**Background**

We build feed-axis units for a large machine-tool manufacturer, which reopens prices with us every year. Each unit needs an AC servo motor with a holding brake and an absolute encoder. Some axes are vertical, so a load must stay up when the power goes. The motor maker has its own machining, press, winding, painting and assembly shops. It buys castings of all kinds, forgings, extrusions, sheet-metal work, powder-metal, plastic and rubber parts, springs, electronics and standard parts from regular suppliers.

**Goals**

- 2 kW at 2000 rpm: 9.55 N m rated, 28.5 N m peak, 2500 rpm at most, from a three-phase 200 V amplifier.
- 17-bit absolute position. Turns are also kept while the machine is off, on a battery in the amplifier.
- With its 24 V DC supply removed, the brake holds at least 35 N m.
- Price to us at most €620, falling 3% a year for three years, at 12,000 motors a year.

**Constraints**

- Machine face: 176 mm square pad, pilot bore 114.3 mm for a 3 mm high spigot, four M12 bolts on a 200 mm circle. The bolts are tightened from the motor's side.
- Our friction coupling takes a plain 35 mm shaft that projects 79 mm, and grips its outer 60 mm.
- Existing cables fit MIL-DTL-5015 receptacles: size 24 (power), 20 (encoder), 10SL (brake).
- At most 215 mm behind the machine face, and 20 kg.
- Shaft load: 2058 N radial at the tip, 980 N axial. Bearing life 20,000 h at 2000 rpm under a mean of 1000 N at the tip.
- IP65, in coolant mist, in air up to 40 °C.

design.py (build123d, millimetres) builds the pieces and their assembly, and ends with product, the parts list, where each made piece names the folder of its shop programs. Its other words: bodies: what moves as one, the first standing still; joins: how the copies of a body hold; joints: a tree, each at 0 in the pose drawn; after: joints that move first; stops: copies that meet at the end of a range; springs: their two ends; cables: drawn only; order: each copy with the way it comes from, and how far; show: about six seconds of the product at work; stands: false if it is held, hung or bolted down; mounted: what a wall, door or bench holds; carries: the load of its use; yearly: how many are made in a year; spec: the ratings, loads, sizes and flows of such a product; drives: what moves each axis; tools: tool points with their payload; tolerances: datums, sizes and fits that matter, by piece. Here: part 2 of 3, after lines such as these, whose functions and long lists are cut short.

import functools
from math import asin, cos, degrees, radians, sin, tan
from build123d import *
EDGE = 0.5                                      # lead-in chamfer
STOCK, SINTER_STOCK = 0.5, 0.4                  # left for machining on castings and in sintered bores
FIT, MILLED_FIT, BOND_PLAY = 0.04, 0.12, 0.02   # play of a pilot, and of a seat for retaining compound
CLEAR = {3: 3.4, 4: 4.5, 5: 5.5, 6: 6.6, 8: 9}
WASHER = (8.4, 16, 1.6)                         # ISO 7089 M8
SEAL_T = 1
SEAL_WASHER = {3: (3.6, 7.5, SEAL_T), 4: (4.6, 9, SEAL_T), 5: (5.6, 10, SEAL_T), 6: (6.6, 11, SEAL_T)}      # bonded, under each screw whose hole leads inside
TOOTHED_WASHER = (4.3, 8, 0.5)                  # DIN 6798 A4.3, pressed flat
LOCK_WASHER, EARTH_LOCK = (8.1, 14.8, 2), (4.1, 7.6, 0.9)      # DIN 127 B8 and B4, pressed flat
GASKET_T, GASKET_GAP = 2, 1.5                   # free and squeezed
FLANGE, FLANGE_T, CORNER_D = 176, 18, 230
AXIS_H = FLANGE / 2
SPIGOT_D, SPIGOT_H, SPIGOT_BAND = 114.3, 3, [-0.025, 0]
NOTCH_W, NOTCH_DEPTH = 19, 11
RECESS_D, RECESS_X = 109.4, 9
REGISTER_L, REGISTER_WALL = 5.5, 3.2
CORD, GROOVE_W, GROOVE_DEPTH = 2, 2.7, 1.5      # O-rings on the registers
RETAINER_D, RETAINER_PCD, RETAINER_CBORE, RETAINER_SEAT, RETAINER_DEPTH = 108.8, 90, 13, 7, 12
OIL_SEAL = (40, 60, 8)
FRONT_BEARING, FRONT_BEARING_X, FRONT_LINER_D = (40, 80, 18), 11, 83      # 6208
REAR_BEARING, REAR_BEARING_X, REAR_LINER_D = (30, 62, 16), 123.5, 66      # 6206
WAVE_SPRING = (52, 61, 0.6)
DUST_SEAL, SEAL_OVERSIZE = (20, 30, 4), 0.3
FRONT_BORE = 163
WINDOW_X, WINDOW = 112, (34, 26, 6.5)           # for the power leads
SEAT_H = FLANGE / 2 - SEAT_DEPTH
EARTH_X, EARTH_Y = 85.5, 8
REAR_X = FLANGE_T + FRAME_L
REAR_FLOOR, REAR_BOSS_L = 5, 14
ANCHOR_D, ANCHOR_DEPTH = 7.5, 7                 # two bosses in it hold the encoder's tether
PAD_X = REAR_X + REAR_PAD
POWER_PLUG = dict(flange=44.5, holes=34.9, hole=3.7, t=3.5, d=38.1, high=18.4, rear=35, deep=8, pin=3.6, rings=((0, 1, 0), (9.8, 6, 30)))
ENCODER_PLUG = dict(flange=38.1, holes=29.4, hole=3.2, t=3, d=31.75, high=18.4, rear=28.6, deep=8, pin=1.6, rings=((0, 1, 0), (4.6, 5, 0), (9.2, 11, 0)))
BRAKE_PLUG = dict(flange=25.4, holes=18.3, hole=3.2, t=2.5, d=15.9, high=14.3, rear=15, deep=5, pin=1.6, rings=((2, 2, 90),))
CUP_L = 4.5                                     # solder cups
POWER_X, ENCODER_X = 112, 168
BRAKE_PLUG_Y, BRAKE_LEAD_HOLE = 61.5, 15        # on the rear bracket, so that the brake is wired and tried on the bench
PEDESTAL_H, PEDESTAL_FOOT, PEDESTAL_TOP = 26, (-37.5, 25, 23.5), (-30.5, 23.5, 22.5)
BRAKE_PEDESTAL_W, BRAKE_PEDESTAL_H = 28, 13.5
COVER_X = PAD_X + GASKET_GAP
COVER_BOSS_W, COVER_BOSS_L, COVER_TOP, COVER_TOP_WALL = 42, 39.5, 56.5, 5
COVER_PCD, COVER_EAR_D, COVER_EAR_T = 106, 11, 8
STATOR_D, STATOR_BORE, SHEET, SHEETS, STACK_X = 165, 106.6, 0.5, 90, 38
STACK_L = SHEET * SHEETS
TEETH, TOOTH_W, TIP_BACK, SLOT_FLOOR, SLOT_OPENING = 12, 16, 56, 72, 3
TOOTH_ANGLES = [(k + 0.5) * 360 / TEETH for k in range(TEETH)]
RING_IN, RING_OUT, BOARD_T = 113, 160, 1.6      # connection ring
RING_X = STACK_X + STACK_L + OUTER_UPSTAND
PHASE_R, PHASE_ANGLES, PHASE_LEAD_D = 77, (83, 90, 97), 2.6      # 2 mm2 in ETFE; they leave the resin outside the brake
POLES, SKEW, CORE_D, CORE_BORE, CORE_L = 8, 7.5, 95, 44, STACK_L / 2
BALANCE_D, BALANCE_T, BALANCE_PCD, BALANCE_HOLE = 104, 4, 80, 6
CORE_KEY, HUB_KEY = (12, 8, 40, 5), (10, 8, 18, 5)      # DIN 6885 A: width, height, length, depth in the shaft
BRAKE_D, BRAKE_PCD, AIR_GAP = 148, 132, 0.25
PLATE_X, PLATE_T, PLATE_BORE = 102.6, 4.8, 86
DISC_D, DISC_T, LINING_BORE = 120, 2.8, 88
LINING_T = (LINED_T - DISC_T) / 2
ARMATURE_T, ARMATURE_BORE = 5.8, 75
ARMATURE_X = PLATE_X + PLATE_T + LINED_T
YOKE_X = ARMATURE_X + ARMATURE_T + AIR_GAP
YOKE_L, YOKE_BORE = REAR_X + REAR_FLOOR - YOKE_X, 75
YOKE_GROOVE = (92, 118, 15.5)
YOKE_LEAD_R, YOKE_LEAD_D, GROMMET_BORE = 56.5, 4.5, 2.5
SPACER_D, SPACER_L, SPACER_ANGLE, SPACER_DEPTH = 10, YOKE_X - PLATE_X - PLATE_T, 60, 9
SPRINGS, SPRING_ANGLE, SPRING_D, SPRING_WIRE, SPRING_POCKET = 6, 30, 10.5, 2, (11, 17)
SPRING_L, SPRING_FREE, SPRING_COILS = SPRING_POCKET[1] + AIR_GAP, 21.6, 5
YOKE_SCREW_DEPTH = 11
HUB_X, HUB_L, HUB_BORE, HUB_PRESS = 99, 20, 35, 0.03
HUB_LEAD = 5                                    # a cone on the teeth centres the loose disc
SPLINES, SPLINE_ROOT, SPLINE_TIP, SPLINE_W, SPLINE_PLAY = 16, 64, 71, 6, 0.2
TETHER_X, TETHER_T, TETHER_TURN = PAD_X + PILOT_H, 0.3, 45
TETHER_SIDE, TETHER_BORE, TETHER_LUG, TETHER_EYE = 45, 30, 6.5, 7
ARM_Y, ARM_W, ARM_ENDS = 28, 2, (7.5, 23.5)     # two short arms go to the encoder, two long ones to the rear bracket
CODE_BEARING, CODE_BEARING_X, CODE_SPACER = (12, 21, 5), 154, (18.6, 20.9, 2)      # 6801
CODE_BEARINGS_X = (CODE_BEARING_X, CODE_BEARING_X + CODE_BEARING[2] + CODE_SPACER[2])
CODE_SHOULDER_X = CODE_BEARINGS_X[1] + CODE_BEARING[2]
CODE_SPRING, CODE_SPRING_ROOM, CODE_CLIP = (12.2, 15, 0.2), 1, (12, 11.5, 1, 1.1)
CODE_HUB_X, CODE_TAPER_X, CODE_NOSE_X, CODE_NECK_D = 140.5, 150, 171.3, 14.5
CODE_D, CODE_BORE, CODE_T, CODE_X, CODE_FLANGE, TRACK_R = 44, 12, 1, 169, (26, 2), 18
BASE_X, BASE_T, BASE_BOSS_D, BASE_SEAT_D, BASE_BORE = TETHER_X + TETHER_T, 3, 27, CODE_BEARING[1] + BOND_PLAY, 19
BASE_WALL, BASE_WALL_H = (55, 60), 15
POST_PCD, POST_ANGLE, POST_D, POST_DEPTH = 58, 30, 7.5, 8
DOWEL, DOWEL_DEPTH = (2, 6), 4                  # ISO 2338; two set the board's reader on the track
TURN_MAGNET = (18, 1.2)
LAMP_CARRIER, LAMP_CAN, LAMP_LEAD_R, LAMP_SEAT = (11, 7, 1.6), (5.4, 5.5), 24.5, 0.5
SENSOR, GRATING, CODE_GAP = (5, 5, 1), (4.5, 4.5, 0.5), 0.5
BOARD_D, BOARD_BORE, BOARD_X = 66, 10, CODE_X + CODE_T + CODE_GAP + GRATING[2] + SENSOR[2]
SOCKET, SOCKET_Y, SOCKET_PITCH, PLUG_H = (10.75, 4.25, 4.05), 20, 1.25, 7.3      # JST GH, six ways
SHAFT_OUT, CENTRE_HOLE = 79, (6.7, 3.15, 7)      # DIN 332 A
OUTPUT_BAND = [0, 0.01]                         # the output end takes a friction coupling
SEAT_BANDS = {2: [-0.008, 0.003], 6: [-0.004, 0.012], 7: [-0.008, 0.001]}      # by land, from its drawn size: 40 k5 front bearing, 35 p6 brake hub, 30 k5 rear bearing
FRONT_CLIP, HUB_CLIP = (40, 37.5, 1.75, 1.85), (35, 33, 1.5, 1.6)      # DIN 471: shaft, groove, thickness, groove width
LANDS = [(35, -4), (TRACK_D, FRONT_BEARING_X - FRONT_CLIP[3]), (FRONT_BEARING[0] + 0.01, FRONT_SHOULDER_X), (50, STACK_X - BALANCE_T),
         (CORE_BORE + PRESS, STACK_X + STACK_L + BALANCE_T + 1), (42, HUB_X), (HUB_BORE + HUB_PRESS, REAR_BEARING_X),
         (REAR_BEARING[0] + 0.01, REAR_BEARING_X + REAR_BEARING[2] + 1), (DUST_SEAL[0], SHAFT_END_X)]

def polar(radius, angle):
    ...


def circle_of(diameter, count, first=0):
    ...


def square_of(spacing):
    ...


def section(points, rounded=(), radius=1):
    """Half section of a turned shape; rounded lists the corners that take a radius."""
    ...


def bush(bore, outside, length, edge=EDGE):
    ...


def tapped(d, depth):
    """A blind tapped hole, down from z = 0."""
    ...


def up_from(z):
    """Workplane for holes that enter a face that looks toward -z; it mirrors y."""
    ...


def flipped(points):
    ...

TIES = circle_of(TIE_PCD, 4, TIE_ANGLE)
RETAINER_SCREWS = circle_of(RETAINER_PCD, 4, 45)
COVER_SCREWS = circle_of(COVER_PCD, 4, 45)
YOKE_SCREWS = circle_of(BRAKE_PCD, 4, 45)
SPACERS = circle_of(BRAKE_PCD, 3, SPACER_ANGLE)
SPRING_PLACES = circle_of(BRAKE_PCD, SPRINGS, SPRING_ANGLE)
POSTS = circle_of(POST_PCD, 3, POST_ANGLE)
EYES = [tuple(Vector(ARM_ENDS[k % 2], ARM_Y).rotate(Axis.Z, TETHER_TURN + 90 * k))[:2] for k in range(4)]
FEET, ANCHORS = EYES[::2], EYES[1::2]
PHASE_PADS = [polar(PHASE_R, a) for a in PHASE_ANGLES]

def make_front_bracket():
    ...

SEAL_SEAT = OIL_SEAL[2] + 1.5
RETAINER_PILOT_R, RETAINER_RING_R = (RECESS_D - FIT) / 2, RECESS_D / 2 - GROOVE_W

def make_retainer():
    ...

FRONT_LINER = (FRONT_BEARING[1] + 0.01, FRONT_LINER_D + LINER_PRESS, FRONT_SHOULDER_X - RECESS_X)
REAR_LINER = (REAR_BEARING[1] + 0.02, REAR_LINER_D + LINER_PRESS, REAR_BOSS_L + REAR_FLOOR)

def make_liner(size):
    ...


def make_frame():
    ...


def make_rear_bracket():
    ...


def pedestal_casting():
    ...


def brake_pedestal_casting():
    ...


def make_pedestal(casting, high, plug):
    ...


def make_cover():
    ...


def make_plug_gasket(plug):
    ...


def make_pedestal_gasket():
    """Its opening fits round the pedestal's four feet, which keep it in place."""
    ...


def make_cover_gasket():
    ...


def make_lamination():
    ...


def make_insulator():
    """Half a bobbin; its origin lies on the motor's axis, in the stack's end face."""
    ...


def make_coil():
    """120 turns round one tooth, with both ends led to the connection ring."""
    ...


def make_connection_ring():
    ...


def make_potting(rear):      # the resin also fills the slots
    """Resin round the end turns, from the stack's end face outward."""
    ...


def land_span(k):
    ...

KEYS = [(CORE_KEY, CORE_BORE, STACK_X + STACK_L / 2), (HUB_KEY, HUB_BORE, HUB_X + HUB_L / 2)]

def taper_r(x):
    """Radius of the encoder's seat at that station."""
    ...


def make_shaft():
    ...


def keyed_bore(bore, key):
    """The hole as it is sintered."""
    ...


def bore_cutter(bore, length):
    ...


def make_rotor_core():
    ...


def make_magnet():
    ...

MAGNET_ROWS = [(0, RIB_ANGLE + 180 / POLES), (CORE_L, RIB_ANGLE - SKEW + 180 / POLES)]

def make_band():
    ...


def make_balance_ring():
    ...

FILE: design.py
# ---------------------------------------------------------------- brake

def spline_outline(play=0):
    with BuildSketch() as sketch:
        with PolarLocations(SPLINE_TIP / 2 + 2 * play - 3, SPLINES, 90 + 180 / SPLINES):
            RectangleRounded(6, SPLINE_W + play, 0.8)
        Circle(SPLINE_ROOT / 2 + 2 * play)
    return sketch.sketch


HUB_CONE = [(SPLINE_TIP / 2 - HUB_LEAD, HUB_L), (SPLINE_TIP / 2 + 0.5, HUB_L - HUB_LEAD - 0.5)]


def make_brake_hub():
    with BuildPart() as part:
        extrude(spline_outline(), HUB_L)
        revolve(section([*HUB_CONE, (HUB_CONE[1][0], HUB_L)]), Axis.Z, mode=Mode.SUBTRACT)
        extrude(keyed_bore(HUB_BORE, HUB_KEY), HUB_L, mode=Mode.SUBTRACT)
        revolve(bore_cutter(HUB_BORE, HUB_L), Axis.Z, mode=Mode.SUBTRACT)
    return part.part


def make_brake_disc():
    with BuildPart() as part:
        Cylinder(DISC_D / 2, DISC_T, align=(Align.CENTER, Align.CENTER, Align.MIN))
        extrude(spline_outline(SPLINE_PLAY), DISC_T, mode=Mode.SUBTRACT)
    return part.part


def make_ring(bore, outside, length):
    with BuildPart() as part:
        with BuildSketch():
            Circle(outside / 2)
            Circle(bore / 2, mode=Mode.SUBTRACT)
        extrude(amount=length)
    return part.part


def armature_sketch():
    with BuildSketch() as sketch:
        Circle(BRAKE_D / 2)
        with PolarLocations(BRAKE_PCD / 2 + SPACER_D, len(SPACERS), SPACER_ANGLE):
            SlotCenterToCenter(2 * SPACER_D, SPACER_D + 0.3, mode=Mode.SUBTRACT)
        fillet([v for v in sketch.vertices() if Vector(v.X, v.Y).length > BRAKE_D / 2 - 0.1 and abs(v.Y) > 1], 2)
        Circle(ARMATURE_BORE / 2, mode=Mode.SUBTRACT)
    return sketch.sketch


def make_armature():
    with BuildPart() as part:
        extrude(armature_sketch(), ARMATURE_T)
    return part.part


PLATE_SINK, PLATE_SCREW_X = 11.4, PLATE_X + 0.1


def make_brake_plate():
    with BuildPart() as part:
        add(make_ring(PLATE_BORE, BRAKE_D, PLATE_T))
        with Locations(up_from(0)):
            with Locations(*flipped(SPACERS)):
                CounterSinkHole(CLEAR[5] / 2, PLATE_SINK / 2, counter_sink_angle=90)
    return part.part


def make_spacer():
    with BuildPart() as part:
        revolve(section(bush(CLEAR[5], SPACER_D, SPACER_L, 0.3)), Axis.Z)
    return part.part


def make_brake_spring():
    return make_ring(SPRING_D - 2 * SPRING_WIRE, SPRING_D, SPRING_L)


YOKE_BACK = YOKE_L - YOKE_GROOVE[2]


def make_brake_yoke():
    with BuildPart() as part:
        revolve(section(bush(YOKE_BORE, BRAKE_D, YOKE_L, 0.8)), Axis.Z)
        add(make_ring(*YOKE_GROOVE), mode=Mode.SUBTRACT)
        with Locations(up_from(0)):
            with Locations(*flipped(SPRING_PLACES)):
                Hole(SPRING_POCKET[0] / 2, SPRING_POCKET[1])
            with Locations(*flipped(SPACERS)):
                add(tapped(5, SPACER_DEPTH), mode=Mode.SUBTRACT)
        with Locations(*[(x, y, YOKE_L) for x, y in YOKE_SCREWS]):
            add(tapped(6, YOKE_SCREW_DEPTH), mode=Mode.SUBTRACT)
        with Locations((YOKE_LEAD_R, 0)):
            Hole(YOKE_LEAD_D / 2)
    return part.part


BRAKE_COIL = (YOKE_GROOVE[0] + 1.5, YOKE_GROOVE[1] - 1.5, 14)
BRAKE_COIL_Z = 1


def make_brake_potting():
    with BuildPart() as part:
        with Locations((0, 0, 0.3)):
            add(make_ring(*YOKE_GROOVE[:2], YOKE_GROOVE[2] - 0.3))
        with Locations((0, 0, BRAKE_COIL_Z)):
            add(make_ring(*BRAKE_COIL), mode=Mode.SUBTRACT)
        with Locations((YOKE_LEAD_R, 0, YOKE_GROOVE[2])):
            Hole(GROMMET_BORE / 2, 1)
    return part.part


# ---------------------------------------------------------------- encoder

def tether_sketch():
    """A stiff plate with four tangent arms: they give to the shaft's float and run-out, but not to a turn."""
    half = TETHER_SIDE / 2
    with BuildSketch() as sketch:
        Rectangle(TETHER_SIDE, TETHER_SIDE)
        for k in range(4):
            with Locations(Rot(0, 0, 90 * k) * Pos(-half, ARM_Y + ARM_W / 2)):
                Rectangle(TETHER_LUG, ARM_Y, align=(Align.MIN, Align.MAX))
                Rectangle(half + ARM_ENDS[k % 2], ARM_W, align=(Align.MIN, Align.MAX))
                with Locations((half + ARM_ENDS[k % 2], -ARM_W / 2)):
                    Circle(TETHER_EYE / 2)
        fillet([v for v in sketch.vertices() if {e.geom_type for e in sketch.edges() if v in e.vertices()} != {GeomType.CIRCLE}], 1)
        with Locations(*[Rot(0, 0, -TETHER_TURN) * Pos(*p) for p in EYES]):
            Circle(CLEAR[3] / 2, mode=Mode.SUBTRACT)
        Circle(TETHER_BORE / 2, mode=Mode.SUBTRACT)
    return sketch.sketch


def make_tether():
    with BuildPart() as part:
        extrude(tether_sketch(), TETHER_T)
    return part.part


BASE_FOOT, BASE_BOSS_H, POST_H = CODE_BEARING_X - BASE_X, CODE_SHOULDER_X - BASE_X, BOARD_X - BASE_X
BASE_FLOOR = BASE_FOOT + BASE_T
LAMP_MIDDLE = TRACK_R + (LAMP_CARRIER[0] - LAMP_CARRIER[1]) / 2
BASE_SEAT = [(BASE_BORE / 2, -1), (BASE_BORE / 2, BASE_FOOT), (BASE_SEAT_D / 2, BASE_FOOT), (BASE_SEAT_D / 2, BASE_BOSS_H - EDGE), (BASE_SEAT_D / 2 + EDGE, BASE_BOSS_H)]


@functools.cache
def base_casting():
    """A cup under the disc, with the bearings' boss in its middle; its origin lies in the face of the two feet."""
    inner, outer, boss, seat, hole = BASE_WALL[0] / 2, BASE_WALL[1] / 2, BASE_BOSS_D / 2, BASE_SEAT_D / 2 - STOCK, BASE_BORE / 2 - STOCK
    upright = (Align.CENTER, Align.CENTER, Align.MIN)
    with BuildPart() as part:
        revolve(section([(hole - 0.1, -STOCK), (boss - 0.2, -STOCK), (boss, BASE_FOOT), (outer + 0.5, BASE_FOOT), (outer, BASE_WALL_H), (inner + 0.5, BASE_WALL_H),
                         (inner, BASE_FLOOR), (boss + 0.5, BASE_FLOOR), (boss, BASE_BOSS_H), (seat, BASE_BOSS_H), (seat - 0.3, BASE_FOOT + STOCK), (hole, BASE_FOOT + STOCK)],
                        (4, 5, 6, 7), 0.6), Axis.Z)
        with Locations(*[(x, y, BASE_FOOT) for x, y in POSTS + FEET]):
            Cone(POST_D / 2 + 0.5, POST_D / 2, POST_H + STOCK - BASE_FOOT, align=upright)
        with Locations(*[(x, y, -STOCK) for x, y in FEET]):
            Cone(TETHER_EYE / 2, TETHER_EYE / 2 + 0.2, BASE_FOOT + STOCK, align=upright)
    return part.part


def make_encoder_base():
    with BuildPart() as part:
        add(base_casting())
        split(bisect_by=Plane.XY, keep=Keep.TOP)
        split(bisect_by=Plane.XY.offset(POST_H), keep=Keep.BOTTOM)
        revolve(section([(0, -1), *BASE_SEAT, (0, BASE_BOSS_H)]), Axis.Z, mode=Mode.SUBTRACT)
        with BuildSketch(Plane.XY.offset(BASE_FLOOR - LAMP_SEAT)):
            with Locations((LAMP_MIDDLE, 0)):
                SlotOverall(LAMP_CARRIER[0] + MILLED_FIT, LAMP_CARRIER[1] + MILLED_FIT)
        extrude(amount=2 * LAMP_SEAT, mode=Mode.SUBTRACT)
        with Locations(*[(x, y, POST_H) for x, y in POSTS]):
            add(tapped(3, POST_DEPTH), mode=Mode.SUBTRACT)
        with Locations(*[(x, y, POST_H) for x, y in FEET]):
            Hole(DOWEL[0] / 2, DOWEL_DEPTH + 1)
        with Locations(up_from(0)):
            with Locations(*flipped(FEET)):
                add(tapped(3, ANCHOR_DEPTH), mode=Mode.SUBTRACT)
    return part.part


# The hub is of a steel that carries no flux, so the brake's field ends with the motor's shaft. The bearings' bond cures under the spring's preload, which leaves no play.
CODE_SEAT_R, CODE_PILOT_R = (CODE_BEARING[0] - BOND_PLAY) / 2, (CODE_BORE - FIT) / 2
CODE_CLIP_X = CODE_BEARING_X - CODE_SPRING_ROOM - CODE_CLIP[2]
CODE_HUB_BACK = [(taper_r(CODE_HUB_X), CODE_HUB_X, 0.3), (taper_r(CODE_TAPER_X), CODE_TAPER_X), (CODE_SEAT_R, CODE_TAPER_X + EDGE), (CODE_SEAT_R, CODE_SHOULDER_X),
                 (CODE_NECK_D / 2, CODE_SHOULDER_X), (CODE_NECK_D / 2, CODE_X - CODE_FLANGE[1]), (CODE_FLANGE[0] / 2, CODE_X - CODE_FLANGE[1], 0.3)]
CODE_HUB_NOSE = [(CODE_FLANGE[0] / 2, CODE_X, 0.3), (CODE_PILOT_R, CODE_X), (CODE_PILOT_R, CODE_NOSE_X, 0.3)]


def make_encoder_hub():
    """Like the shaft, it has its origin in the mounting face."""
    groove, end = CODE_CLIP[1] / 2, CODE_CLIP_X + CODE_CLIP[3]
    with BuildPart() as part:
        revolve(section([*CODE_HUB_BACK, *CODE_HUB_NOSE, (CLEAR[4] / 2, CODE_NOSE_X), (CLEAR[4] / 2, CODE_HUB_X)]), Axis.Z)
        revolve(section([(groove, CODE_CLIP_X), (groove + 1, CODE_CLIP_X), (groove + 1, end), (groove, end)]), Axis.Z, mode=Mode.SUBTRACT)
    return part.part


BOARD_HOLE, BOARD_DOWEL_HOLE = 3.2, DOWEL[0] + 0.05
LAMP_LEADS = [(LAMP_LEAD_R, s * 1.85) for s in (1, -1)]


def make_encoder_board():
    with BuildPart() as part:
        add(make_ring(BOARD_BORE, BOARD_D, BOARD_T))
        for places, d in ((POSTS, BOARD_HOLE), (FEET, BOARD_DOWEL_HOLE), (LAMP_LEADS, 0.7)):
            with Locations(*places):
                Hole(d / 2)
    return part.part


def make_block(size):
    with BuildPart() as part:
        Box(*size, align=(Align.CENTER, Align.CENTER, Align.MIN))
    return part.part


def make_lamp():
    with BuildPart() as part:
        with BuildSketch():
            with Locations((LAMP_MIDDLE - TRACK_R, 0)):
                SlotOverall(*LAMP_CARRIER[:2])
        extrude(amount=LAMP_CARRIER[2])
        Cylinder(LAMP_CAN[0] / 2, LAMP_CARRIER[2] + LAMP_CAN[1], align=(Align.CENTER, Align.CENTER, Align.MIN))
        fillet(part.edges().sort_by(Axis.Z)[-1], 2)
    return part.part


def plug_sketch(play):
    with BuildSketch() as sketch:
        Rectangle(SOCKET[0] - 2 + play, SOCKET[1] - 1.6 + play)
        with Locations((0, (SOCKET[1] - 1.6) / 2)):
            Rectangle(3 + play, 0.8 + play)      # key
    return sketch.sketch


def make_socket():
    with BuildPart() as part:
        add(make_block(SOCKET))
        extrude(plug_sketch(-0.04).moved(Pos(0, 0, 1)), SOCKET[2], mode=Mode.SUBTRACT)
    return part.part


def make_plug():
    with BuildPart() as part:
        extrude(plug_sketch(0), PLUG_H - 1)
    return part.part


# ---------------------------------------------------------------- standard parts

def pin_places(plug):
    return [place for radius, count, first in plug["rings"] for place in circle_of(2 * radius, count, first)]


def make_receptacle(plug):
    r, top = plug["d"] / 2, plug["t"] + plug["high"]
    bore, turn = r - (2.3 if r > 10 else 1.8), 25.4 / (18 if r > 10 else 24)
    thread = [p for k in range(int((plug["high"] - 4.5) / turn)) for z in [plug["t"] + 2.5 + k * turn] for p in ((r, z), (r - 0.4 * turn, z + 0.4 * turn), (r, z + 0.8 * turn))]
    with BuildPart() as part:
        with BuildSketch():
            RectangleRounded(plug["flange"], plug["flange"], 4)
            with Locations(*square_of(plug["holes"])):
                Circle(plug["hole"] / 2, mode=Mode.SUBTRACT)
        extrude(amount=plug["t"])
        revolve(section([(0, -plug["deep"]), (plug["rear"] / 2, -plug["deep"], EDGE), (plug["rear"] / 2, 0), (r, 0), *thread, (r, top, 0.7), (bore, top, 0.4),
                         (bore, plug["t"] + 1), (0, plug["t"] + 1)]), Axis.Z)
        with Locations((-bore, 0, plug["t"])):      # key
            Box(2.6, 2, plug["high"] - 1.5, align=(Align.CENTER, Align.CENTER, Align.MIN))
        with Locations(*pin_places(plug)):
            add(make_pin(plug), mode=Mode.SUBTRACT)
    return part.part


def make_pin(plug):
    with BuildPart() as part:
        with BuildSketch(Plane.XY.offset(-plug["deep"] - CUP_L)):
            Circle(plug["pin"] / 2)
        extrude(amount=CUP_L + plug["deep"] + plug["t"] + plug["high"] - (2.5 if plug["pin"] > 2 else 6))
        fillet(part.edges().sort_by(Axis.Z)[-1], 0.45 * plug["pin"])
        Cylinder(plug["pin"] / 2 + 0.6, 2)      # collar in the insert
    return part.part


def make_bearing_ring(size, outer):
    """The outer ring takes the seals and the row of balls, which runs in the inner ring's groove."""
    bore, outside, width = size
    a, b, land, lip = bore / 2, outside / 2, bore / 2 + (outside - bore) * 0.16, outside / 2 - (outside - bore) * 0.14
    ball, edge = 0.3 * (outside - bore), 1 if width > 10 else 0.3
    with BuildPart() as part:
        revolve(section([(land + 0.25, 0.6), (lip, 0.6), (lip, 0), (b, 0, edge), (b, width, edge), (lip, width), (lip, width - 0.6), (land + 0.25, width - 0.6)] if outer
                        else [(a, 0, edge), (land, 0), (land, width), (a, width, edge)]), Axis.Z)
        with Locations((0, 0, width / 2)):
            Torus((a + b) / 2, ball / 2 + (0 if outer else 0.03), mode=Mode.ADD if outer else Mode.SUBTRACT)
    return part.part


def make_lip_seal(size):
    a, b, w = size[0] / 2, (size[1] + SEAL_OVERSIZE) / 2, size[2]
    t = w / 4
    with BuildPart() as part:
        revolve(section([(b - t, 0), (b, 0), (b, w, EDGE), (a + t, w), (a, w - t), (a + t / 3, w / 2), (a - 0.2, t), (a + t / 2, t / 2), (a + 1.5 * t, t / 2),
                         (a + 1.5 * t, w - t), (b - t, w - t)]), Axis.Z)
    return part.part


def make_o_ring(floor):
    with BuildPart() as part:
        Torus(floor + CORD / 2, CORD / 2)
    return part.part


WAVE_ROOM = REAR_X + REAR_FLOOR - REAR_BEARING_X - REAR_BEARING[2]


def make_wave_spring(size, room):
    bore, outside, t = size
    rise = (room + 0.3 - t) / 2
    rims = [Edge.make_spline([Vector(*polar(d / 2, a), rise * (1 + cos(radians(4 * a))) - 0.15) for a in range(0, 360, 9)], periodic=True) for d in (bore, outside)]
    with BuildPart() as part:
        add(Solid.extrude(Face.make_surface_from_curves(*rims), (0, 0, t)))
    return part.part


def make_circlip(size):
    shaft, groove, t, _ = size
    lug = min(3, shaft / 7)
    with BuildPart() as part:
        with BuildSketch():
            with Locations((0, shaft / 50)):
                Circle(groove / 2 + max(shaft * 0.09, 1.5))
            with Locations(*[(s * 1.2 * lug, -groove / 2 - 0.8 * lug) for s in (1, -1)]):
                Circle(lug)
                Circle(0.4 * lug, mode=Mode.SUBTRACT)
            Circle(groove / 2, mode=Mode.SUBTRACT)
            Rectangle(2 * lug / 3, shaft, align=(Align.CENTER, Align.MAX), mode=Mode.SUBTRACT)
        extrude(amount=t)
    return part.part


def make_lock_washer(size):
    with BuildPart() as part:
        add(make_ring(*size))
        Box(size[1], 0.8, 2 * size[2], align=(Align.MIN, Align.CENTER, Align.CENTER), mode=Mode.SUBTRACT)
    return part.part


def make_toothed_washer():
    with BuildPart() as part:
        add(make_ring(*TOOTHED_WASHER))
        with PolarLocations(TOOTHED_WASHER[1] / 2, 12):
            Box(2, 0.3, 2, mode=Mode.SUBTRACT)
    return part.part


def make_dowel():
    with BuildPart() as part:
        revolve(section([(0, 0), (DOWEL[0] / 2, 0, 0.2), (DOWEL[0] / 2, DOWEL[1], 0.2), (0, DOWEL[1])]), Axis.Z)
    return part.part


def make_key(key):
    with BuildPart() as part:
        with BuildSketch():
            SlotOverall(key[2], key[0])
        extrude(amount=key[1])
    return part.part


def shank(d, length):
    return [(0, -length), (d / 2, -length, 0.1 * d)]


def make_cap_screw(d, length):      # ISO 4762
    head, key = {3: (5.5, 2.5), 4: (7, 3), 5: (8.5, 4), 6: (10, 5), 8: (13, 6)}[d]
    with BuildPart() as part:
        revolve(section([*shank(d, length), (d / 2, 0), (head / 2, 0), (head / 2, d, 0.1 * d), (0, d)]), Axis.Z)
        with BuildSketch(Plane.XY.offset(d)):
            RegularPolygon(key / 2, 6, major_radius=False)
        extrude(amount=-0.55 * d, mode=Mode.SUBTRACT)
    return part.part


def make_pan_screw(d, length):      # ISO 7045
    head, high = {3: (5.6, 2.4), 4: (8, 3.1)}[d]
    with BuildPart() as part:
        revolve(section([*shank(d, length), (d / 2, 0), (head / 2, 0), (head / 2, high), (0, high)]), Axis.Z)
        fillet(part.edges().sort_by(Axis.Z)[-1], 0.55 * high)
        with BuildSketch(Plane.XY.offset(high)):
            Rectangle(d, d / 4)
            Rectangle(d / 4, d)
        extrude(amount=-0.55 * high, mode=Mode.SUBTRACT)
    return part.part


def make_plate_screw():      # ISO 10642 M5x25
    with BuildPart() as part:
        revolve(section([*shank(5, 25), (2.5, -3.1), (5.6, 0), (0, 0)]), Axis.Z)
        with BuildSketch():
            RegularPolygon(1.5, 6, major_radius=False)
        extrude(amount=-2.2, mode=Mode.SUBTRACT)
    return part.part


LUG_T, LUG_REACH, LUG_BARREL_H = 0.8, 11, 2.3


def make_earth_lug():
    with BuildPart() as part:
        with BuildSketch():
            Circle(3.5)
            Rectangle(LUG_REACH - 1, 3.6, align=(Align.MIN, Align.CENTER))
            Circle(TOOTHED_WASHER[0] / 2, mode=Mode.SUBTRACT)
        extrude(amount=LUG_T)
        with BuildSketch(Plane.YZ.offset(LUG_REACH)):
            with Locations((0, LUG_BARREL_H)):
                Circle(2.1)
        extrude(amount=-5.5)
    return part.part


# ---------------------------------------------------------------- places

MOTOR = Location(Plane.YZ) * Pos(0, AXIS_H, 0)


def at(x, spot=(0, 0), turn=0):
    """On the motor's axis, or beside it, with z to the rear."""
    return MOTOR * Pos(*spot, x) * Rot(0, 0, turn)


def facing_front(x, spot=(0, 0), turn=0):
    return at(x, spot, turn) * Rot(180, 0, 0)


def above(x, height, y=0):
    return Pos(x, y, AXIS_H + height)


SQUEEZE = Pos(0, 0, (GASKET_GAP - GASKET_T) / 2)
POWER_SEAT = SEAT_H + GASKET_GAP + PEDESTAL_H
BRAKE_SEAT_X = PAD_X + GASKET_GAP + BRAKE_PEDESTAL_H
POWER_AT = above(POWER_X, POWER_SEAT + GASKET_GAP)
ENCODER_AT = above(ENCODER_X, COVER_TOP + GASKET_GAP)
BRAKE_AT = at(BRAKE_SEAT_X + GASKET_GAP, (BRAKE_PLUG_Y, 0))
RECEPTACLES = [(POWER_AT, POWER_PLUG), (ENCODER_AT, ENCODER_PLUG), (BRAKE_AT, BRAKE_PLUG)]
LUG_H = SEAT_H + TOOTHED_WASHER[2]
LAMP_X = BASE_X + BASE_FLOOR - LAMP_SEAT


def on_flange(place, plug, lift=0):
    return [place * Pos(x, y, plug["t"] + lift) for x, y in square_of(plug["holes"])]


def cup(place, plug, k):
    return list((place * Pos(*pin_places(plug)[k], -plug["deep"] - CUP_L)).position)


if __name__ == "__main__":
    lamination, insulator, coil, magnet = make_lamination(), make_insulator(), make_coil(), make_magnet()
    core, balance_ring, spacer, spring = make_rotor_core(), make_balance_ring(), make_spacer(), make_brake_spring()
    lining, brake_gasket, plate_screw = make_ring(LINING_BORE, DISC_D, LINING_T), make_plug_gasket(BRAKE_PLUG), make_plate_screw()
    washer, seal = make_ring(*WASHER), {d: make_ring(*size) for d, size in SEAL_WASHER.items()}
    m8x25, m8x30, m6x16, m5x16, m4x16, m3x40 = (make_cap_screw(*size) for size in ((8, 25), (8, 30), (6, 16), (5, 16), (4, 16), (3, 40)))
    m3x25, m3x10, m3x8, m3x6 = (make_pan_screw(3, length) for length in (25, 10, 8, 6))
    power_pin, encoder_pin, brake_pin = make_pin(POWER_PLUG), make_pin(ENCODER_PLUG), make_pin(BRAKE_PLUG)
    code_outer, code_inner, dowel = make_bearing_ring(CODE_BEARING, True), make_bearing_ring(CODE_BEARING, False), make_dowel()
    lock_washer, retainer_seat = make_lock_washer(LOCK_WASHER), RETAINER_SEAT - SPIGOT_H

    assembly = Compound(children=[
        at(FLANGE_T) * make_frame(),  # Frame-1
        at(0) * make_front_bracket(),  # Front bracket-1
        at(RECESS_X) * make_liner(FRONT_LINER),  # Front liner-1
        at(FLANGE_T + REGISTER_L / 2) * make_o_ring(FRONT_BORE / 2 - GROOVE_DEPTH),  # Front O-ring-1
        at(FRONT_BEARING_X) * make_bearing_ring(FRONT_BEARING, True),  # Front bearing outer ring-1
        at(FRONT_BEARING_X) * make_bearing_ring(FRONT_BEARING, False),  # Front bearing inner ring-1
        at(-SPIGOT_H) * make_retainer(),  # Bearing retainer-1
        at(RECESS_X - GROOVE_DEPTH / 2) * make_o_ring(RETAINER_RING_R),  # Retainer O-ring-1
        at(SEAL_SEAT - SPIGOT_H - OIL_SEAL[2]) * make_lip_seal(OIL_SEAL),  # Oil seal-1
        *[facing_front(retainer_seat, p) * seal[5] for p in RETAINER_SCREWS],  # Retainer washer
        *[facing_front(retainer_seat - SEAL_T, p) * m5x16 for p in RETAINER_SCREWS],  # Retainer screw
        *[facing_front(NOTCH_DEPTH, p) * washer for p in TIES],  # Frame washer
        *[facing_front(NOTCH_DEPTH - WASHER[2], p) * m8x25 for p in TIES],  # Front screw

        *[at(STACK_X + k * SHEET) * lamination for k in range(SHEETS)],  # Stator lamination
        *[facing_front(STACK_X, turn=a) * insulator for a in TOOTH_ANGLES],  # Tooth insulator
        *[at(STACK_X + STACK_L, turn=a) * insulator for a in TOOTH_ANGLES],  # Tooth insulator
        *[at(STACK_X, turn=a) * coil for a in TOOTH_ANGLES],  # Stator coil
        at(RING_X) * make_connection_ring(),  # Connection ring-1
        facing_front(STACK_X) * make_potting(False),  # Front potting-1
        at(STACK_X + STACK_L) * make_potting(True),  # Rear potting-1

        at(0) * make_shaft(),  # Shaft-1
        at(FRONT_BEARING_X - FRONT_CLIP[2]) * make_circlip(FRONT_CLIP),  # Front circlip-1
        above(KEYS[0][2], CORE_BORE / 2 - CORE_KEY[3]) * make_key(CORE_KEY),  # Core key-1
        *[at(x) * balance_ring for x in (STACK_X - BALANCE_T, STACK_X + STACK_L)],  # Balance ring
        at(STACK_X) * core,  # Rotor core-1
        facing_front(STACK_X + STACK_L, turn=180) * core,  # Rotor core-2
        *[at(STACK_X + z, turn=a + k * 360 / POLES) * magnet for z, a in MAGNET_ROWS for k in range(POLES)],  # Rotor magnet
        at(STACK_X) * make_band(),  # Magnet band-1

        above(KEYS[1][2], HUB_BORE / 2 - HUB_KEY[3]) * make_key(HUB_KEY),  # Hub key-1
        at(HUB_X) * make_brake_hub(),  # Brake hub-1
        at(HUB_X + HUB_L) * make_circlip(HUB_CLIP),  # Hub circlip-1
        at(PLATE_X + PLATE_T + LINING_T) * make_brake_disc(),  # Brake disc-1

        *[at(x) * lining for x in (PLATE_X + PLATE_T, ARMATURE_X - LINING_T)],  # Brake lining
        at(PLATE_X) * make_brake_plate(),  # Brake plate-1
        at(ARMATURE_X) * make_armature(),  # Brake armature-1
        at(YOKE_X) * make_brake_yoke(),  # Brake magnet body-1
        at(YOKE_X + BRAKE_COIL_Z) * make_ring(*BRAKE_COIL),  # Brake coil-1
        at(YOKE_X) * make_brake_potting(),  # Brake potting-1
        at(YOKE_X + YOKE_GROOVE[2], (YOKE_LEAD_R, 0)) * make_ring(GROMMET_BORE, YOKE_LEAD_D + SEAL_OVERSIZE, YOKE_BACK),  # Grommet-1
        *[at(YOKE_X - AIR_GAP, p) * spring for p in SPRING_PLACES],  # Brake spring
        *[at(PLATE_X + PLATE_T, p) * spacer for p in SPACERS],  # Brake spacer
        *[facing_front(PLATE_SCREW_X, p) * plate_screw for p in SPACERS],  # Plate screw

        at(REAR_X) * make_rear_bracket(),  # Rear bracket-1
        at(REAR_X - REAR_BOSS_L) * make_liner(REAR_LINER),  # Rear liner-1
        at(REAR_X - REGISTER_L / 2) * make_o_ring(STATOR_D / 2 - GROOVE_DEPTH),  # Rear O-ring-1
        at(REAR_BEARING_X) * make_bearing_ring(REAR_BEARING, True),  # Rear bearing outer ring-1
        at(REAR_BEARING_X) * make_bearing_ring(REAR_BEARING, False),  # Rear bearing inner ring-1
        at(REAR_BEARING_X + REAR_BEARING[2]) * make_wave_spring(WAVE_SPRING, WAVE_ROOM),  # Wave spring-1
        facing_front(PAD_X) * make_lip_seal(DUST_SEAL),  # Dust seal-1
        *[at(PAD_X, p) * seal[6] for p in YOKE_SCREWS],  # Brake washer
        *[at(PAD_X + SEAL_T, p) * m6x16 for p in YOKE_SCREWS],  # Brake screw
        *[at(PAD_X, p) * washer for p in TIES],  # Frame washer
        *[at(PAD_X + WASHER[2], p) * lock_washer for p in TIES],  # Lock washer
        *[at(PAD_X + WASHER[2] + LOCK_WASHER[2], p) * m8x30 for p in TIES],  # Rear screw

        at(TETHER_X, turn=TETHER_TURN) * make_tether(),  # Encoder tether-1
        *[at(BASE_X, p) * m3x6 for p in ANCHORS],  # Tether screw
        at(BASE_X) * make_encoder_base(),  # Encoder base-1
        *[facing_front(TETHER_X, p) * m3x6 for p in FEET],  # Base screw
        *[at(BOARD_X - DOWEL_DEPTH, p) * dowel for p in FEET],  # Board dowel
        at(LAMP_X, (TRACK_R, 0)) * make_lamp(),  # Encoder LED-1
        *[at(x) * code_outer for x in CODE_BEARINGS_X],  # Encoder bearing outer ring
        *[at(x) * code_inner for x in CODE_BEARINGS_X],  # Encoder bearing inner ring
        at(CODE_BEARING_X + CODE_BEARING[2]) * make_ring(*CODE_SPACER),  # Encoder spacer-1
        at(CODE_BEARING_X - CODE_SPRING_ROOM) * make_wave_spring(CODE_SPRING, CODE_SPRING_ROOM),  # Encoder spring-1
        at(CODE_CLIP_X) * make_circlip(CODE_CLIP),  # Encoder circlip-1
        at(0) * make_encoder_hub(),  # Encoder hub-1
        at(CODE_X) * make_ring(CODE_BORE, CODE_D, CODE_T),  # Code disc-1
        at(CODE_X + CODE_T) * make_ring(CODE_BORE, *TURN_MAGNET),  # Turn magnet-1
        at(CODE_NOSE_X) * make_cap_screw(4, 40),  # Hub screw-1
        at(BOARD_X) * make_encoder_board(),  # Encoder board-1
        facing_front(BOARD_X, (TRACK_R, 0)) * make_block(SENSOR),  # Photodiode chip-1
        facing_front(BOARD_X - SENSOR[2], (TRACK_R, 0)) * make_block(GRATING),  # Grating-1
        at(BOARD_X + BOARD_T, (0, SOCKET_Y)) * make_socket(),  # Board socket-1
        at(BOARD_X + BOARD_T + 1, (0, SOCKET_Y)) * make_plug(),  # Board plug-1
        *[at(BOARD_X + BOARD_T, p) * m3x8 for p in POSTS],  # Board screw
        at(PAD_X) * SQUEEZE * make_cover_gasket(),  # Cover gasket-1
        at(COVER_X) * make_cover(),  # Encoder cover-1
        *[at(COVER_X + COVER_EAR_T, p) * seal[4] for p in COVER_SCREWS],  # Cover washer
        *[at(COVER_X + COVER_EAR_T + SEAL_T, p) * m4x16 for p in COVER_SCREWS],  # Cover screw

        above(EARTH_X, SEAT_H, EARTH_Y) * make_toothed_washer(),  # Earth washer-1
        above(EARTH_X, LUG_H, EARTH_Y) * Rot(0, 0, -90) * make_earth_lug(),  # Earth lug-1
        above(EARTH_X, LUG_H + LUG_T, EARTH_Y) * make_lock_washer(EARTH_LOCK),  # Earth lock washer-1
        above(EARTH_X, LUG_H + LUG_T + EARTH_LOCK[2], EARTH_Y) * make_pan_screw(4, 8),  # Earth screw-1
        above(POWER_X, SEAT_H) * SQUEEZE * make_pedestal_gasket(),  # Pedestal gasket-1
        above(POWER_X, SEAT_H + GASKET_GAP) * make_pedestal(pedestal_casting(), PEDESTAL_H, POWER_PLUG),  # Power pedestal-1
        above(POWER_X, POWER_SEAT) * SQUEEZE * make_plug_gasket(POWER_PLUG),  # Power gasket-1
        POWER_AT * make_receptacle(POWER_PLUG),  # Power receptacle-1
        *[POWER_AT * Pos(*p) * power_pin for p in pin_places(POWER_PLUG)],  # Power pin
        above(ENCODER_X, COVER_TOP) * SQUEEZE * make_plug_gasket(ENCODER_PLUG),  # Encoder gasket-1
        ENCODER_AT * make_receptacle(ENCODER_PLUG),  # Encoder receptacle-1
        *[ENCODER_AT * Pos(*p) * encoder_pin for p in pin_places(ENCODER_PLUG)],  # Encoder pin
        *[at(x, (BRAKE_PLUG_Y, 0)) * SQUEEZE * brake_gasket for x in (PAD_X, BRAKE_SEAT_X)],  # Brake gasket
        at(PAD_X + GASKET_GAP, (BRAKE_PLUG_Y, 0)) * make_pedestal(brake_pedestal_casting(), BRAKE_PEDESTAL_H, BRAKE_PLUG),  # Brake pedestal-1
        BRAKE_AT * make_receptacle(BRAKE_PLUG),  # Brake receptacle-1
        *[BRAKE_AT * Pos(*p) * brake_pin for p in pin_places(BRAKE_PLUG)],  # Brake pin
        *[p * seal[3] for place, plug in RECEPTACLES for p in on_flange(place, plug)],  # Receptacle washer
        *[p * m3x40 for p in on_flange(POWER_AT, POWER_PLUG, SEAL_T)],  # Power receptacle screw
        *[p * m3x10 for p in on_flange(ENCODER_AT, ENCODER_PLUG, SEAL_T)],  # Encoder receptacle screw
        *[p * m3x25 for p in on_flange(BRAKE_AT, BRAKE_PLUG, SEAL_T)],  # Brake receptacle screw
    ])


# ---------------------------------------------------------------- product

def copies(name, last, first=1):
    return [f"{name}-{k}" for k in range(first, last + 1)]


def made(folder, material, finish, **more):
    return {"folder": folder, "material": material, "finish": finish, **more}


def bought(name, material, finish, grams, **more):
    return {"bought": name, "material": material, "finish": finish, "grams": grams, **more}


def screw(name, finish="blackened steel"):
    return {"bought": name, "finish": finish}


def bonded(d, grams):
    bore, outside, t = SEAL_WASHER[d]
    return bought(f"bonded sealing washer M{d}, {bore} x {outside} x {t}, steel with a nitrile lip", "steel", "blackened steel", grams)


def held_to(*rounds):
    """Round faces of a piece on the axis: diameter, a place along it, and band."""
    return {"features": [{"at": [d / 2, 0, z], "size": band} for d, z, band in rounds]}


def put(names, way, travel):
    return {"put": [names] if isinstance(names, str) else names, "from": way, "travel": travel}


def in_place(name, how):
    return {"put": [name], "in_place": how}


FRONT, REAR, UP, DOWN, NEAR = [-1, 0, 0], [1, 0, 0], [0, 0, 1], [0, 0, -1], [0, -1, 0]
PAINT = "#2a2c30 paint"
SHELL = "blackened steel"
LAMINATIONS, INSULATORS, COILS = copies("Stator lamination", SHEETS), copies("Tooth insulator", 2 * TEETH), copies("Stator coil", TEETH)
MAGNETS = copies("Rotor magnet", 2 * POLES)
PINS = {name: copies(f"{name} pin", len(pin_places(plug))) for name, plug in (("Power", POWER_PLUG), ("Encoder", ENCODER_PLUG), ("Brake", BRAKE_PLUG))}


def lead(d, colour, *through):
    return {"d": d, "finish": f"{colour} plastic", "through": [["housing", list(point), way] for point, way in through]}


def spot(x, y, z):
    return [x, y, AXIS_H + z]


# Each lead is long enough to be joined in the open: the spare length then lies in a loop.
def phase_lead(colour, pad, pin):
    (y, z), end, bend = pad, cup(POWER_AT, POWER_PLUG, pin), 3 * PHASE_LEAD_D
    turn = WINDOW_X + WINDOW[0] / 2 - bend - PHASE_LEAD_D / 2 - 1
    return lead(PHASE_LEAD_D, colour, (spot(RING_X + BOARD_T, y, z), REAR), (spot(turn - 5, 0.7 * y, z), REAR), (spot(turn + bend, 0.7 * y, z + bend + 1), UP),
                (spot(turn, end[1], z + 2 * bend + 1), FRONT), (end, UP))


def earth_lead(pin):
    y, z, bend = EARTH_Y - LUG_REACH, LUG_H + LUG_BARREL_H, 3 * PHASE_LEAD_D
    return lead(PHASE_LEAD_D, "green", (spot(EARTH_X, y, z), NEAR), (spot(EARTH_X + bend, y - bend, z + 1), REAR),
                (spot(POWER_X - 4, y - bend - 5, z + 3), REAR), (cup(POWER_AT, POWER_PLUG, pin), UP))


def brake_lead(side, pin):
    back, bow = YOKE_X + YOKE_L, BRAKE_LEAD_HOLE / 2 - 2.5
    return lead(1.2, "blue", (spot(YOKE_X + BRAKE_COIL_Z + BRAKE_COIL[2], YOKE_LEAD_R, side * 0.6), REAR), (spot(back, YOKE_LEAD_R, side * 0.6), REAR),
                (spot(back + 4, BRAKE_PLUG_Y, side * bow), [0.3, 1, 0]), (spot(back + 8, BRAKE_PLUG_Y + bow, side * 2), [1, 0, -0.3 * side]), (cup(BRAKE_AT, BRAKE_PLUG, pin), REAR))


def encoder_lead(k, colour, pin):
    x, y, bend, middle = BOARD_X + BOARD_T + PLUG_H, (k - 2.5) * SOCKET_PITCH, 3, -6
    return lead(0.9, colour, (spot(x, y, SOCKET_Y), REAR), (spot(x + bend, y, SOCKET_Y - bend), DOWN), (spot(x + bend, y, 0), DOWN),
                (spot(x + bend, middle, middle - y), NEAR), (spot(x + bend, 2 * middle - y, 0), UP), (spot(x + bend, 2 * middle - y, BOARD_D / 2 - 5), UP),
                (cup(ENCODER_AT, ENCODER_PLUG, pin), UP))


CODE_BEARINGS = [[f"Encoder bearing {ring} ring-{k}" for ring in ("inner", "outer")] for k in (1, 2)]
CODE_BEARING_NAME = "ball bearing 6801-2Z P5, 12 x 21 x 5"

product = {
    "name": "AC servo motor, 2 kW, with brake and absolute encoder",
    "yearly": 12000,
    "pieces": {
        "Frame": made("frame", "aluminium 6063-T6", PAINT),
        "Front bracket": made("front_bracket", "aluminium A380", "aluminium", inside=PAINT),      # bright on its turned faces; the edges are painted too
        "Bearing retainer": made("bearing_retainer", "aluminium 6061-T6", "aluminium"),
        "Rear bracket": made("rear_bracket", "aluminium A380", PAINT),
        "Front liner": made("front_liner", "steel C45", "steel"),
        "Rear liner": made("rear_liner", "steel C45", "steel"),
        "Power pedestal": made("power_pedestal", "aluminium A380", PAINT),
        "Brake pedestal": made("brake_pedestal", "aluminium A380", PAINT),
        "Encoder cover": made("encoder_cover", "aluminium A380", PAINT),
        "Stator lamination": made("stator_lamination", "electrical steel M400-50A", "steel"),
        "Tooth insulator": made("tooth_insulator", "PPS-GF40", "#c9b98f plastic"),
        "Connection ring": made("connection_ring", "FR4", "green plastic"),
        "Shaft": made("shaft", "steel C45", "steel"),
        "Rotor core": made("rotor_core", "sintered steel", "steel"),
        "Balance ring": made("balance_ring", "stainless steel 304", "stainless steel"),
        "Brake hub": made("brake_hub", "sintered steel", "steel"),
        "Brake disc": made("brake_disc", "mild steel S235", "steel"),
        "Brake plate": made("brake_plate", "mild steel S235", "steel"),
        "Brake armature": made("brake_armature", "mild steel S235", "steel"),
        "Brake magnet body": made("brake_magnet_body", "mild steel S235", "zinc steel"),
        "Brake spring": made("brake_spring", "spring steel", "steel"),
        "Brake spacer": made("brake_spacer", "free-cutting steel 11SMnPb30", "steel"),
        "Encoder base": made("encoder_base", "aluminium A380", "aluminium"),
        "Encoder hub": made("encoder_hub", "stainless steel 303", "stainless steel"),
        "Encoder spacer": made("encoder_spacer", "aluminium 6061-T6", "aluminium"),
        "Encoder tether": made("encoder_tether", "stainless spring steel 301", "stainless steel"),
        "Encoder board": made("encoder_board", "FR4", "green plastic"),
        "Cover gasket": made("cover_gasket", "rubber NBR", "black rubber"),
        "Pedestal gasket": made("pedestal_gasket", "rubber NBR", "black rubber"),
        "Power gasket": made("power_gasket", "rubber NBR", "black rubber"),
        "Encoder gasket": made("encoder_gasket", "rubber NBR", "black rubber"),
        "Brake gasket": made("brake_gasket", "rubber NBR", "black rubber"),
        "Stator coil": bought("enamelled copper wire 0.75 mm class F, 120 turns, 18.7 m", "copper", "copper", 76),
        "Front potting": bought("epoxy potting resin, class F", "epoxy resin", "#d8d4c8 plastic", 150),
        "Rear potting": bought("epoxy potting resin, class F", "epoxy resin", "#d8d4c8 plastic", 185),
        "Rotor magnet": bought("NdFeB arc magnet N42SH, 36 x 22.5 x 4.5, nickel plated", "neodymium", "nickel", 21),
        "Magnet band": bought("glass fibre banding tape, epoxy impregnated", "glass fibre", "#b9a66b plastic", 42),
        "Brake coil": bought("enamelled copper wire 0.475 mm, 525 turns: brake coil 24 V DC 34 W", "copper", "copper", 280),
        "Brake potting": bought("epoxy potting resin, class F", "epoxy resin", "#3a3028 plastic", 25),
        "Brake lining": bought("friction lining 120 x 88, resin bonded, 2.2 thick before grinding", "friction material", "#5a4a3a plastic", 22),
        "Front bearing outer ring": bought("ball bearing 6208-2RS C3, 40 x 80 x 18", "bearing steel 100Cr6", "steel", 255),
        "Front bearing inner ring": bought("ball bearing 6208-2RS C3, 40 x 80 x 18", "bearing steel 100Cr6", "steel", 115),
        "Rear bearing outer ring": bought("ball bearing 6206-2RS C3, 30 x 62 x 16", "bearing steel 100Cr6", "steel", 138),
        "Rear bearing inner ring": bought("ball bearing 6206-2RS C3, 30 x 62 x 16", "bearing steel 100Cr6", "steel", 62),
        "Wave spring": bought("wave spring washer 52 x 61 x 0.6, 4 waves, 4 free, 185 N at 2.5", "spring steel", "blackened steel", 3.8, flexible=True),
        "Oil seal": bought("rotary shaft seal 40 x 60 x 8", "rubber NBR", "black rubber", 18),
        "Dust seal": bought("rotary shaft seal 20 x 30 x 4", "rubber NBR", "black rubber", 3),
        "Front O-ring": {"bought": "ORING 160x2"},
        "Rear O-ring": {"bought": "ORING 162x2"},
        "Retainer O-ring": {"bought": "ORING 104x2"},
        "Grommet": bought("rubber lead sleeve 2.5 x 4.8 x 6", "rubber NBR", "black rubber", 0.1),
        "Encoder bearing outer ring": bought(CODE_BEARING_NAME, "bearing steel 100Cr6", "steel", 4),
        "Encoder bearing inner ring": bought(CODE_BEARING_NAME, "bearing steel 100Cr6", "steel", 2),
        "Encoder spring": bought("wave spring washer 12.2 x 15 x 0.2, 1.5 free, 20 N", "spring steel", "blackened steel", 0.1, flexible=True),
        "Encoder circlip": bought("circlip DIN 471 12 x 1", "spring steel", "blackened steel", 0.5, flexible=True),
        "Board dowel": {"bought": "ISO2338 2x6"},
        "Front circlip": bought("circlip DIN 471 40 x 1.75", "spring steel", "blackened steel", 6, flexible=True),
        "Hub circlip": bought("circlip DIN 471 35 x 1.5", "spring steel", "blackened steel", 4, flexible=True),
        "Core key": bought("parallel key DIN 6885 A 12 x 8 x 40", "steel C45", "steel", 28),
        "Hub key": bought("parallel key DIN 6885 A 10 x 8 x 18", "steel C45", "steel", 10),
        "Code disc": bought("glass code disc 44 x 12 x 1, chrome tracks, 17 bit", "glass", "clear", 3.5),
        "Grating": bought("glass index grating 4.5 x 4.5 x 0.5", "glass", "clear", 0.1),
        "Turn magnet": bought("ring magnet Sm2Co17 18 x 12 x 1.2, two poles, 1.05 T", "samarium cobalt", "nickel", 1.4),
        "Encoder LED": bought("infrared LED 850 nm 20 mA with lens, on carrier", "plastic", "gold", 0.8),
        "Photodiode chip": bought("photodiode array with 17-bit interpolator, QFN-32, 5 V 0.1 W, to 125 C", "plastic", "black plastic", 0.1),
        "Board socket": bought("header JST BM06B-GHS, 6 ways, 1 A", "PA6", "#eee8d5 plastic", 0.3),
        "Board plug": bought("plug JST GHR-06V-S, 6 ways, 1 A", "PBT-GF30", "white plastic", 0.2),
        "Power receptacle": bought("receptacle CE05-2A24-10P, 7 pins, 250 V 46 A", "aluminium", SHELL, 62),
        "Power pin": bought("receptacle CE05-2A24-10P, 7 pins, 250 V 46 A", "brass", "silver", 3),
        "Encoder receptacle": bought("receptacle MS3102A20-29P, 17 pins, 13 A", "aluminium", SHELL, 38),
        "Encoder pin": bought("receptacle MS3102A20-29P, 17 pins, 13 A", "brass", "silver", 0.5),
        "Brake receptacle": bought("receptacle MS3102A10SL-4P, 2 pins, 13 A", "aluminium", SHELL, 11),
        "Brake pin": bought("receptacle MS3102A10SL-4P, 2 pins, 13 A", "brass", "silver", 0.4),
        "Earth lug": bought("crimp ring terminal M4, 2 mm2", "copper", "tin", 1),
        "Earth washer": bought("toothed lock washer DIN 6798 A4.3", "spring steel", "zinc steel", 0.1),
        "Earth lock washer": bought("split lock washer DIN 127 B4", "steel", "zinc steel", 0.2),
        "Brake washer": bonded(6, 0.4),
        "Lock washer": bought("split lock washer DIN 127 B8", "steel", "blackened steel", 1.6),
        "Frame washer": screw("ISO7089 M8"),
        "Retainer washer": bonded(5, 0.4),
        "Cover washer": bonded(4, 0.3),
        "Receptacle washer": bonded(3, 0.2),
        "Front screw": screw("ISO4762 M8x25"),
        "Rear screw": screw("ISO4762 M8x30"),
        "Retainer screw": screw("ISO4762 M5x16"),
        "Brake screw": screw("ISO4762 M6x16"),
        "Plate screw": screw("ISO10642 M5x25"),
        "Hub screw": {"bought": "ISO4762 M4x40", "material": "stainless steel 316", "finish": "stainless steel"},
        "Cover screw": screw("ISO4762 M4x16"),
        "Base screw": screw("ISO7045 M3x6", "zinc steel"),
        "Tether screw": screw("ISO7045 M3x6", "zinc steel"),
        "Board screw": screw("ISO7045 M3x8", "zinc steel"),
        "Earth screw": screw("ISO7045 M4x8", "zinc steel"),
        "Power receptacle screw": screw("ISO4762 M3x40"),
        "Encoder receptacle screw": screw("ISO7045 M3x10"),
        "Brake receptacle screw": screw("ISO7045 M3x25"),
    },
    "tolerances": {
        "Front bracket": held_to((SPIGOT_D, -SPIGOT_H / 2, SPIGOT_BAND), (FRONT_LINER_D, RECESS_X + FRONT_LINER[2] / 2, "H7")),
        "Rear bracket": held_to((REAR_LINER_D, -REAR_BOSS_L / 2, "H7")),
        "Front liner": held_to((FRONT_LINER[1], FRONT_LINER[2] / 2, "h6")),
        "Rear liner": held_to((REAR_LINER[1], REAR_LINER[2] / 2, "h6")),
        "Shaft": held_to((LANDS[0][0], -SHAFT_OUT / 2, OUTPUT_BAND), *[(LANDS[k][0], sum(land_span(k)) / 2, band) for k, band in SEAT_BANDS.items()]),
        "Rotor core": held_to((CORE_BORE, CORE_L / 2, "H7")),
        "Balance ring": held_to((CORE_BORE, BALANCE_T / 2, "H7")),
        "Brake hub": held_to((HUB_BORE, HUB_L / 2, "H7")),
    },
    "bodies": {
        "housing": ["Frame-1"],
        "rotor": ["Shaft-1", "Front bearing inner ring-1", "Rear bearing inner ring-1", "Front circlip-1", "Core key-1", *copies("Balance ring", 2),
                  *copies("Rotor core", 2), *MAGNETS, "Magnet band-1", "Hub key-1", "Brake hub-1", "Hub circlip-1",
                  "Encoder hub-1", "Code disc-1", "Turn magnet-1", "Hub screw-1", *copies("Encoder bearing inner ring", 2), "Encoder spring-1", "Encoder circlip-1",
                  "Brake disc-1", *copies("Brake lining", 2)],      # the disc also floats along its splines, clear of plate and armature
        "armature": ["Brake armature-1"],
    },
    # The screws that have no lock washer go in with threadlocker, which is listed only on the shaft and in the brake
    # Cover and receptacles lie on rubber at their screws, which are tightened to 1 N m (M4) and 0.5 N m (M3) only.
    # The retainer's screws clamp the front bearing against its cast shoulder, and are tightened to 4 N m only.
    "joins": [
        ["Hub screw-1", "Shaft-1", "glue"], *[[n, "Brake magnet body-1", "glue"] for n in copies("Plate screw", 3)],
        ["Front liner-1", "Front bracket-1", "press"], ["Rear liner-1", "Rear bracket-1", "press"],
        ["Oil seal-1", "Bearing retainer-1", "press"], ["Dust seal-1", "Rear bracket-1", "press"],
        *[[a, b, "glue"] for a, b in zip(LAMINATIONS, LAMINATIONS[1:])],
        *[[a, "Frame-1", "press"] for a in LAMINATIONS],      # the frame is heated and shrunk on
        *[[c, INSULATORS[k + side], "tie"] for k, c in enumerate(COILS) for side in (0, TEETH)],
        *[[c, "Connection ring-1", "solder"] for c in COILS],
        *[[p, c, "glue"] for p, end in (("Front potting-1", 0), ("Rear potting-1", -1)) for c in (LAMINATIONS[end], *COILS)],
        *[[n, "Shaft-1", "press"] for n in ("Front bearing inner ring-1", "Rear bearing inner ring-1", *copies("Rotor core", 2), *copies("Balance ring", 2), "Brake hub-1")],
        *[[f"Balance ring-{k}", f"Rotor core-{k}", "glue"] for k in (1, 2)],
        *[[m, f"Rotor core-{1 + k // POLES}", "glue"] for k, m in enumerate(MAGNETS)],
        *[["Magnet band-1", m, "glue"] for m in MAGNETS],
        *[[n, "Brake disc-1", "glue"] for n in copies("Brake lining", 2)],
        ["Brake potting-1", "Brake magnet body-1", "glue"], ["Brake coil-1", "Brake potting-1", "glue"], ["Grommet-1", "Brake magnet body-1", "press"],
        *[[n, "Encoder base-1", "press"] for n in copies("Board dowel", 2)],
        *[[n, seat, "glue"] for rings in CODE_BEARINGS for n, seat in zip(rings, ("Encoder hub-1", "Encoder base-1"))],
        ["Code disc-1", "Encoder hub-1", "glue"], ["Turn magnet-1", "Encoder hub-1", "glue"], ["Encoder LED-1", "Encoder base-1", "glue"],
        ["Photodiode chip-1", "Encoder board-1", "solder"], ["Grating-1", "Photodiode chip-1", "glue"],
        ["Board socket-1", "Encoder board-1", "solder"],
        ["Board plug-1", "Board socket-1", "press"],      # it also has a latch
    ],
    "joints": [
        {"name": "shaft", "type": "hinge", "on": "housing", "moves": "rotor", "at": spot(0, 0, 0), "axis": REAR, "after": {"brake": AIR_GAP}},
        {"name": "brake", "type": "slide", "on": "housing", "moves": "armature", "at": spot(ARMATURE_X, 0, 0), "axis": REAR, "range": [0, AIR_GAP]},
    ],
    "stops": [{"joint": "brake", "at": 0, "between": ["Brake armature-1", "Brake lining-2"]},
              {"joint": "brake", "at": AIR_GAP, "between": ["Brake armature-1", "Brake magnet body-1"]}],
    "springs": [{"copy": f"Brake spring-{k + 1}", "from": ["armature", spot(YOKE_X - AIR_GAP, *p)], "to": ["housing", spot(YOKE_X + SPRING_POCKET[1], *p)]}
                for k, p in enumerate(SPRING_PLACES)],
    # With the magnets at 80 C the winding gives 10.3 N m at 11 A and 29.4 N m at 33 A, and takes 150 V at 2500 rpm.
    # The six springs press with 1385 N, which holds 43 N m down to a friction of 0.3; at 21.6 V the hot coil pulls 1510 N over a gap of 0.35.
    "drives": [{"joint": "shaft", "by": ["Stator coil-1", "Rotor magnet-1"], "rated": 9.55, "peak": 28.5, "speed": 2500 * 6, "brake": True}],
    # Supply rails, all from the amplifier and its cabinet:
    #   motor    three-phase 200 V, 11 A rated, 33 A peak: power receptacle (46 A), three 2 mm2 leads, connection ring, 12 coils in star
    #   earth    power receptacle, 2 mm2 lead, lug on a toothed washer on the frame's bare seat; brackets, pedestals and shells bear on milled or turned faces
    #   brake    24 V DC, 1.4 A: brake receptacle on the rear bracket, two 0.33 mm2 leads, brake coil
    #   encoder  5 V, 0.1 A and a 3.6 V battery: encoder receptacle, six leads (5 V, 0 V, two data, battery, screen), board plug; the board feeds the LED;
    #            only the screen lies on the housing, and 0 V is insulated from it
    # The cabinet's breaker and the amplifier's overload trip protect the winding.
    # The cabinet's stop button opens the motor's contactor and the brake's relay together.
    "cables": [
        *[phase_lead(*row) for row in zip(("red", "white", "black"), PHASE_PADS, (3, 0, 4))], earth_lead(6),
        brake_lead(1, 0), brake_lead(-1, 1),
        *[encoder_lead(k, *row) for k, row in enumerate(zip(("red", "black", "blue", "white", "orange", "grey"), (8, 7, 6, 1, 16, 15)))],
        *[lead(0.9, colour, (spot(LAMP_X + LAMP_CARRIER[2], *p), REAR), (spot(BOARD_X, *p), REAR)) for colour, p in zip(("black", "red"), LAMP_LEADS)],      # cathode, anode
    ],
    "order": [
        {"put": ["Frame-1"]},
        # The varnished sheets are baked to a stack on a mandrel. Its hinges are opened by 15 degrees each, which widens the lane between two coils from 1.2 to 3.4 for the
        # needle; the wound chain is closed on the mandrel and its seam laser welded. With the phase leads soldered on, it is potted in a mould, before it meets the frame.
        {"group": "stator", "steps": [
            {"put": LAMINATIONS[:1]}, *[put(n, REAR, 20) for n in LAMINATIONS[1:]],
            put(INSULATORS[:TEETH], FRONT, 35), put(INSULATORS[TEETH:], REAR, 35),
            *[in_place(n, "wound") for n in COILS], put("Connection ring-1", REAR, 20),
            in_place("Front potting-1", "poured"), in_place("Rear potting-1", "poured")]},
        put("@stator", REAR, 130),
        # Each liner is pressed into its bracket at 130 C, and bored there when cold, true to the register.
        {"group": "retainer", "steps": [{"put": ["Bearing retainer-1"]}, put("Retainer O-ring-1", REAR, 15)]},
        {"group": "front bracket", "steps": [
            {"put": ["Front bracket-1"]}, put("Front liner-1", FRONT, 40), put("Front O-ring-1", REAR, 25),
            put(["Front bearing inner ring-1", "Front bearing outer ring-1"], FRONT, 40),
            put("@retainer", FRONT, 25), put(copies("Retainer washer", 4), FRONT, 20), put(copies("Retainer screw", 4), FRONT, 35)]},
        put("@front bracket", FRONT, 40),
        put(copies("Frame washer", 4), FRONT, 25), put(copies("Front screw", 4), FRONT, 45),
        {"group": "rotor", "steps": [
            {"put": ["Shaft-1"]}, put("Balance ring-1", REAR, 140), put("Core key-1", UP, 20), put("Rotor core-1", REAR, 135), put(MAGNETS[:POLES], REAR, 130),
            put("Rotor core-2", REAR, 115), put(MAGNETS[POLES:], REAR, 110), put("Balance ring-2", REAR, 90), in_place("Magnet band-1", "wound"),
            put("Hub key-1", UP, 20), put("Brake hub-1", REAR, 75), put("Hub circlip-1", REAR, 55),
            put(["Rear bearing inner ring-1", "Rear bearing outer ring-1"], REAR, 50)]},
        {"group": "friction disc", "steps": [{"put": ["Brake disc-1"]}, put("Brake lining-1", FRONT, 15), put("Brake lining-2", REAR, 15)]},
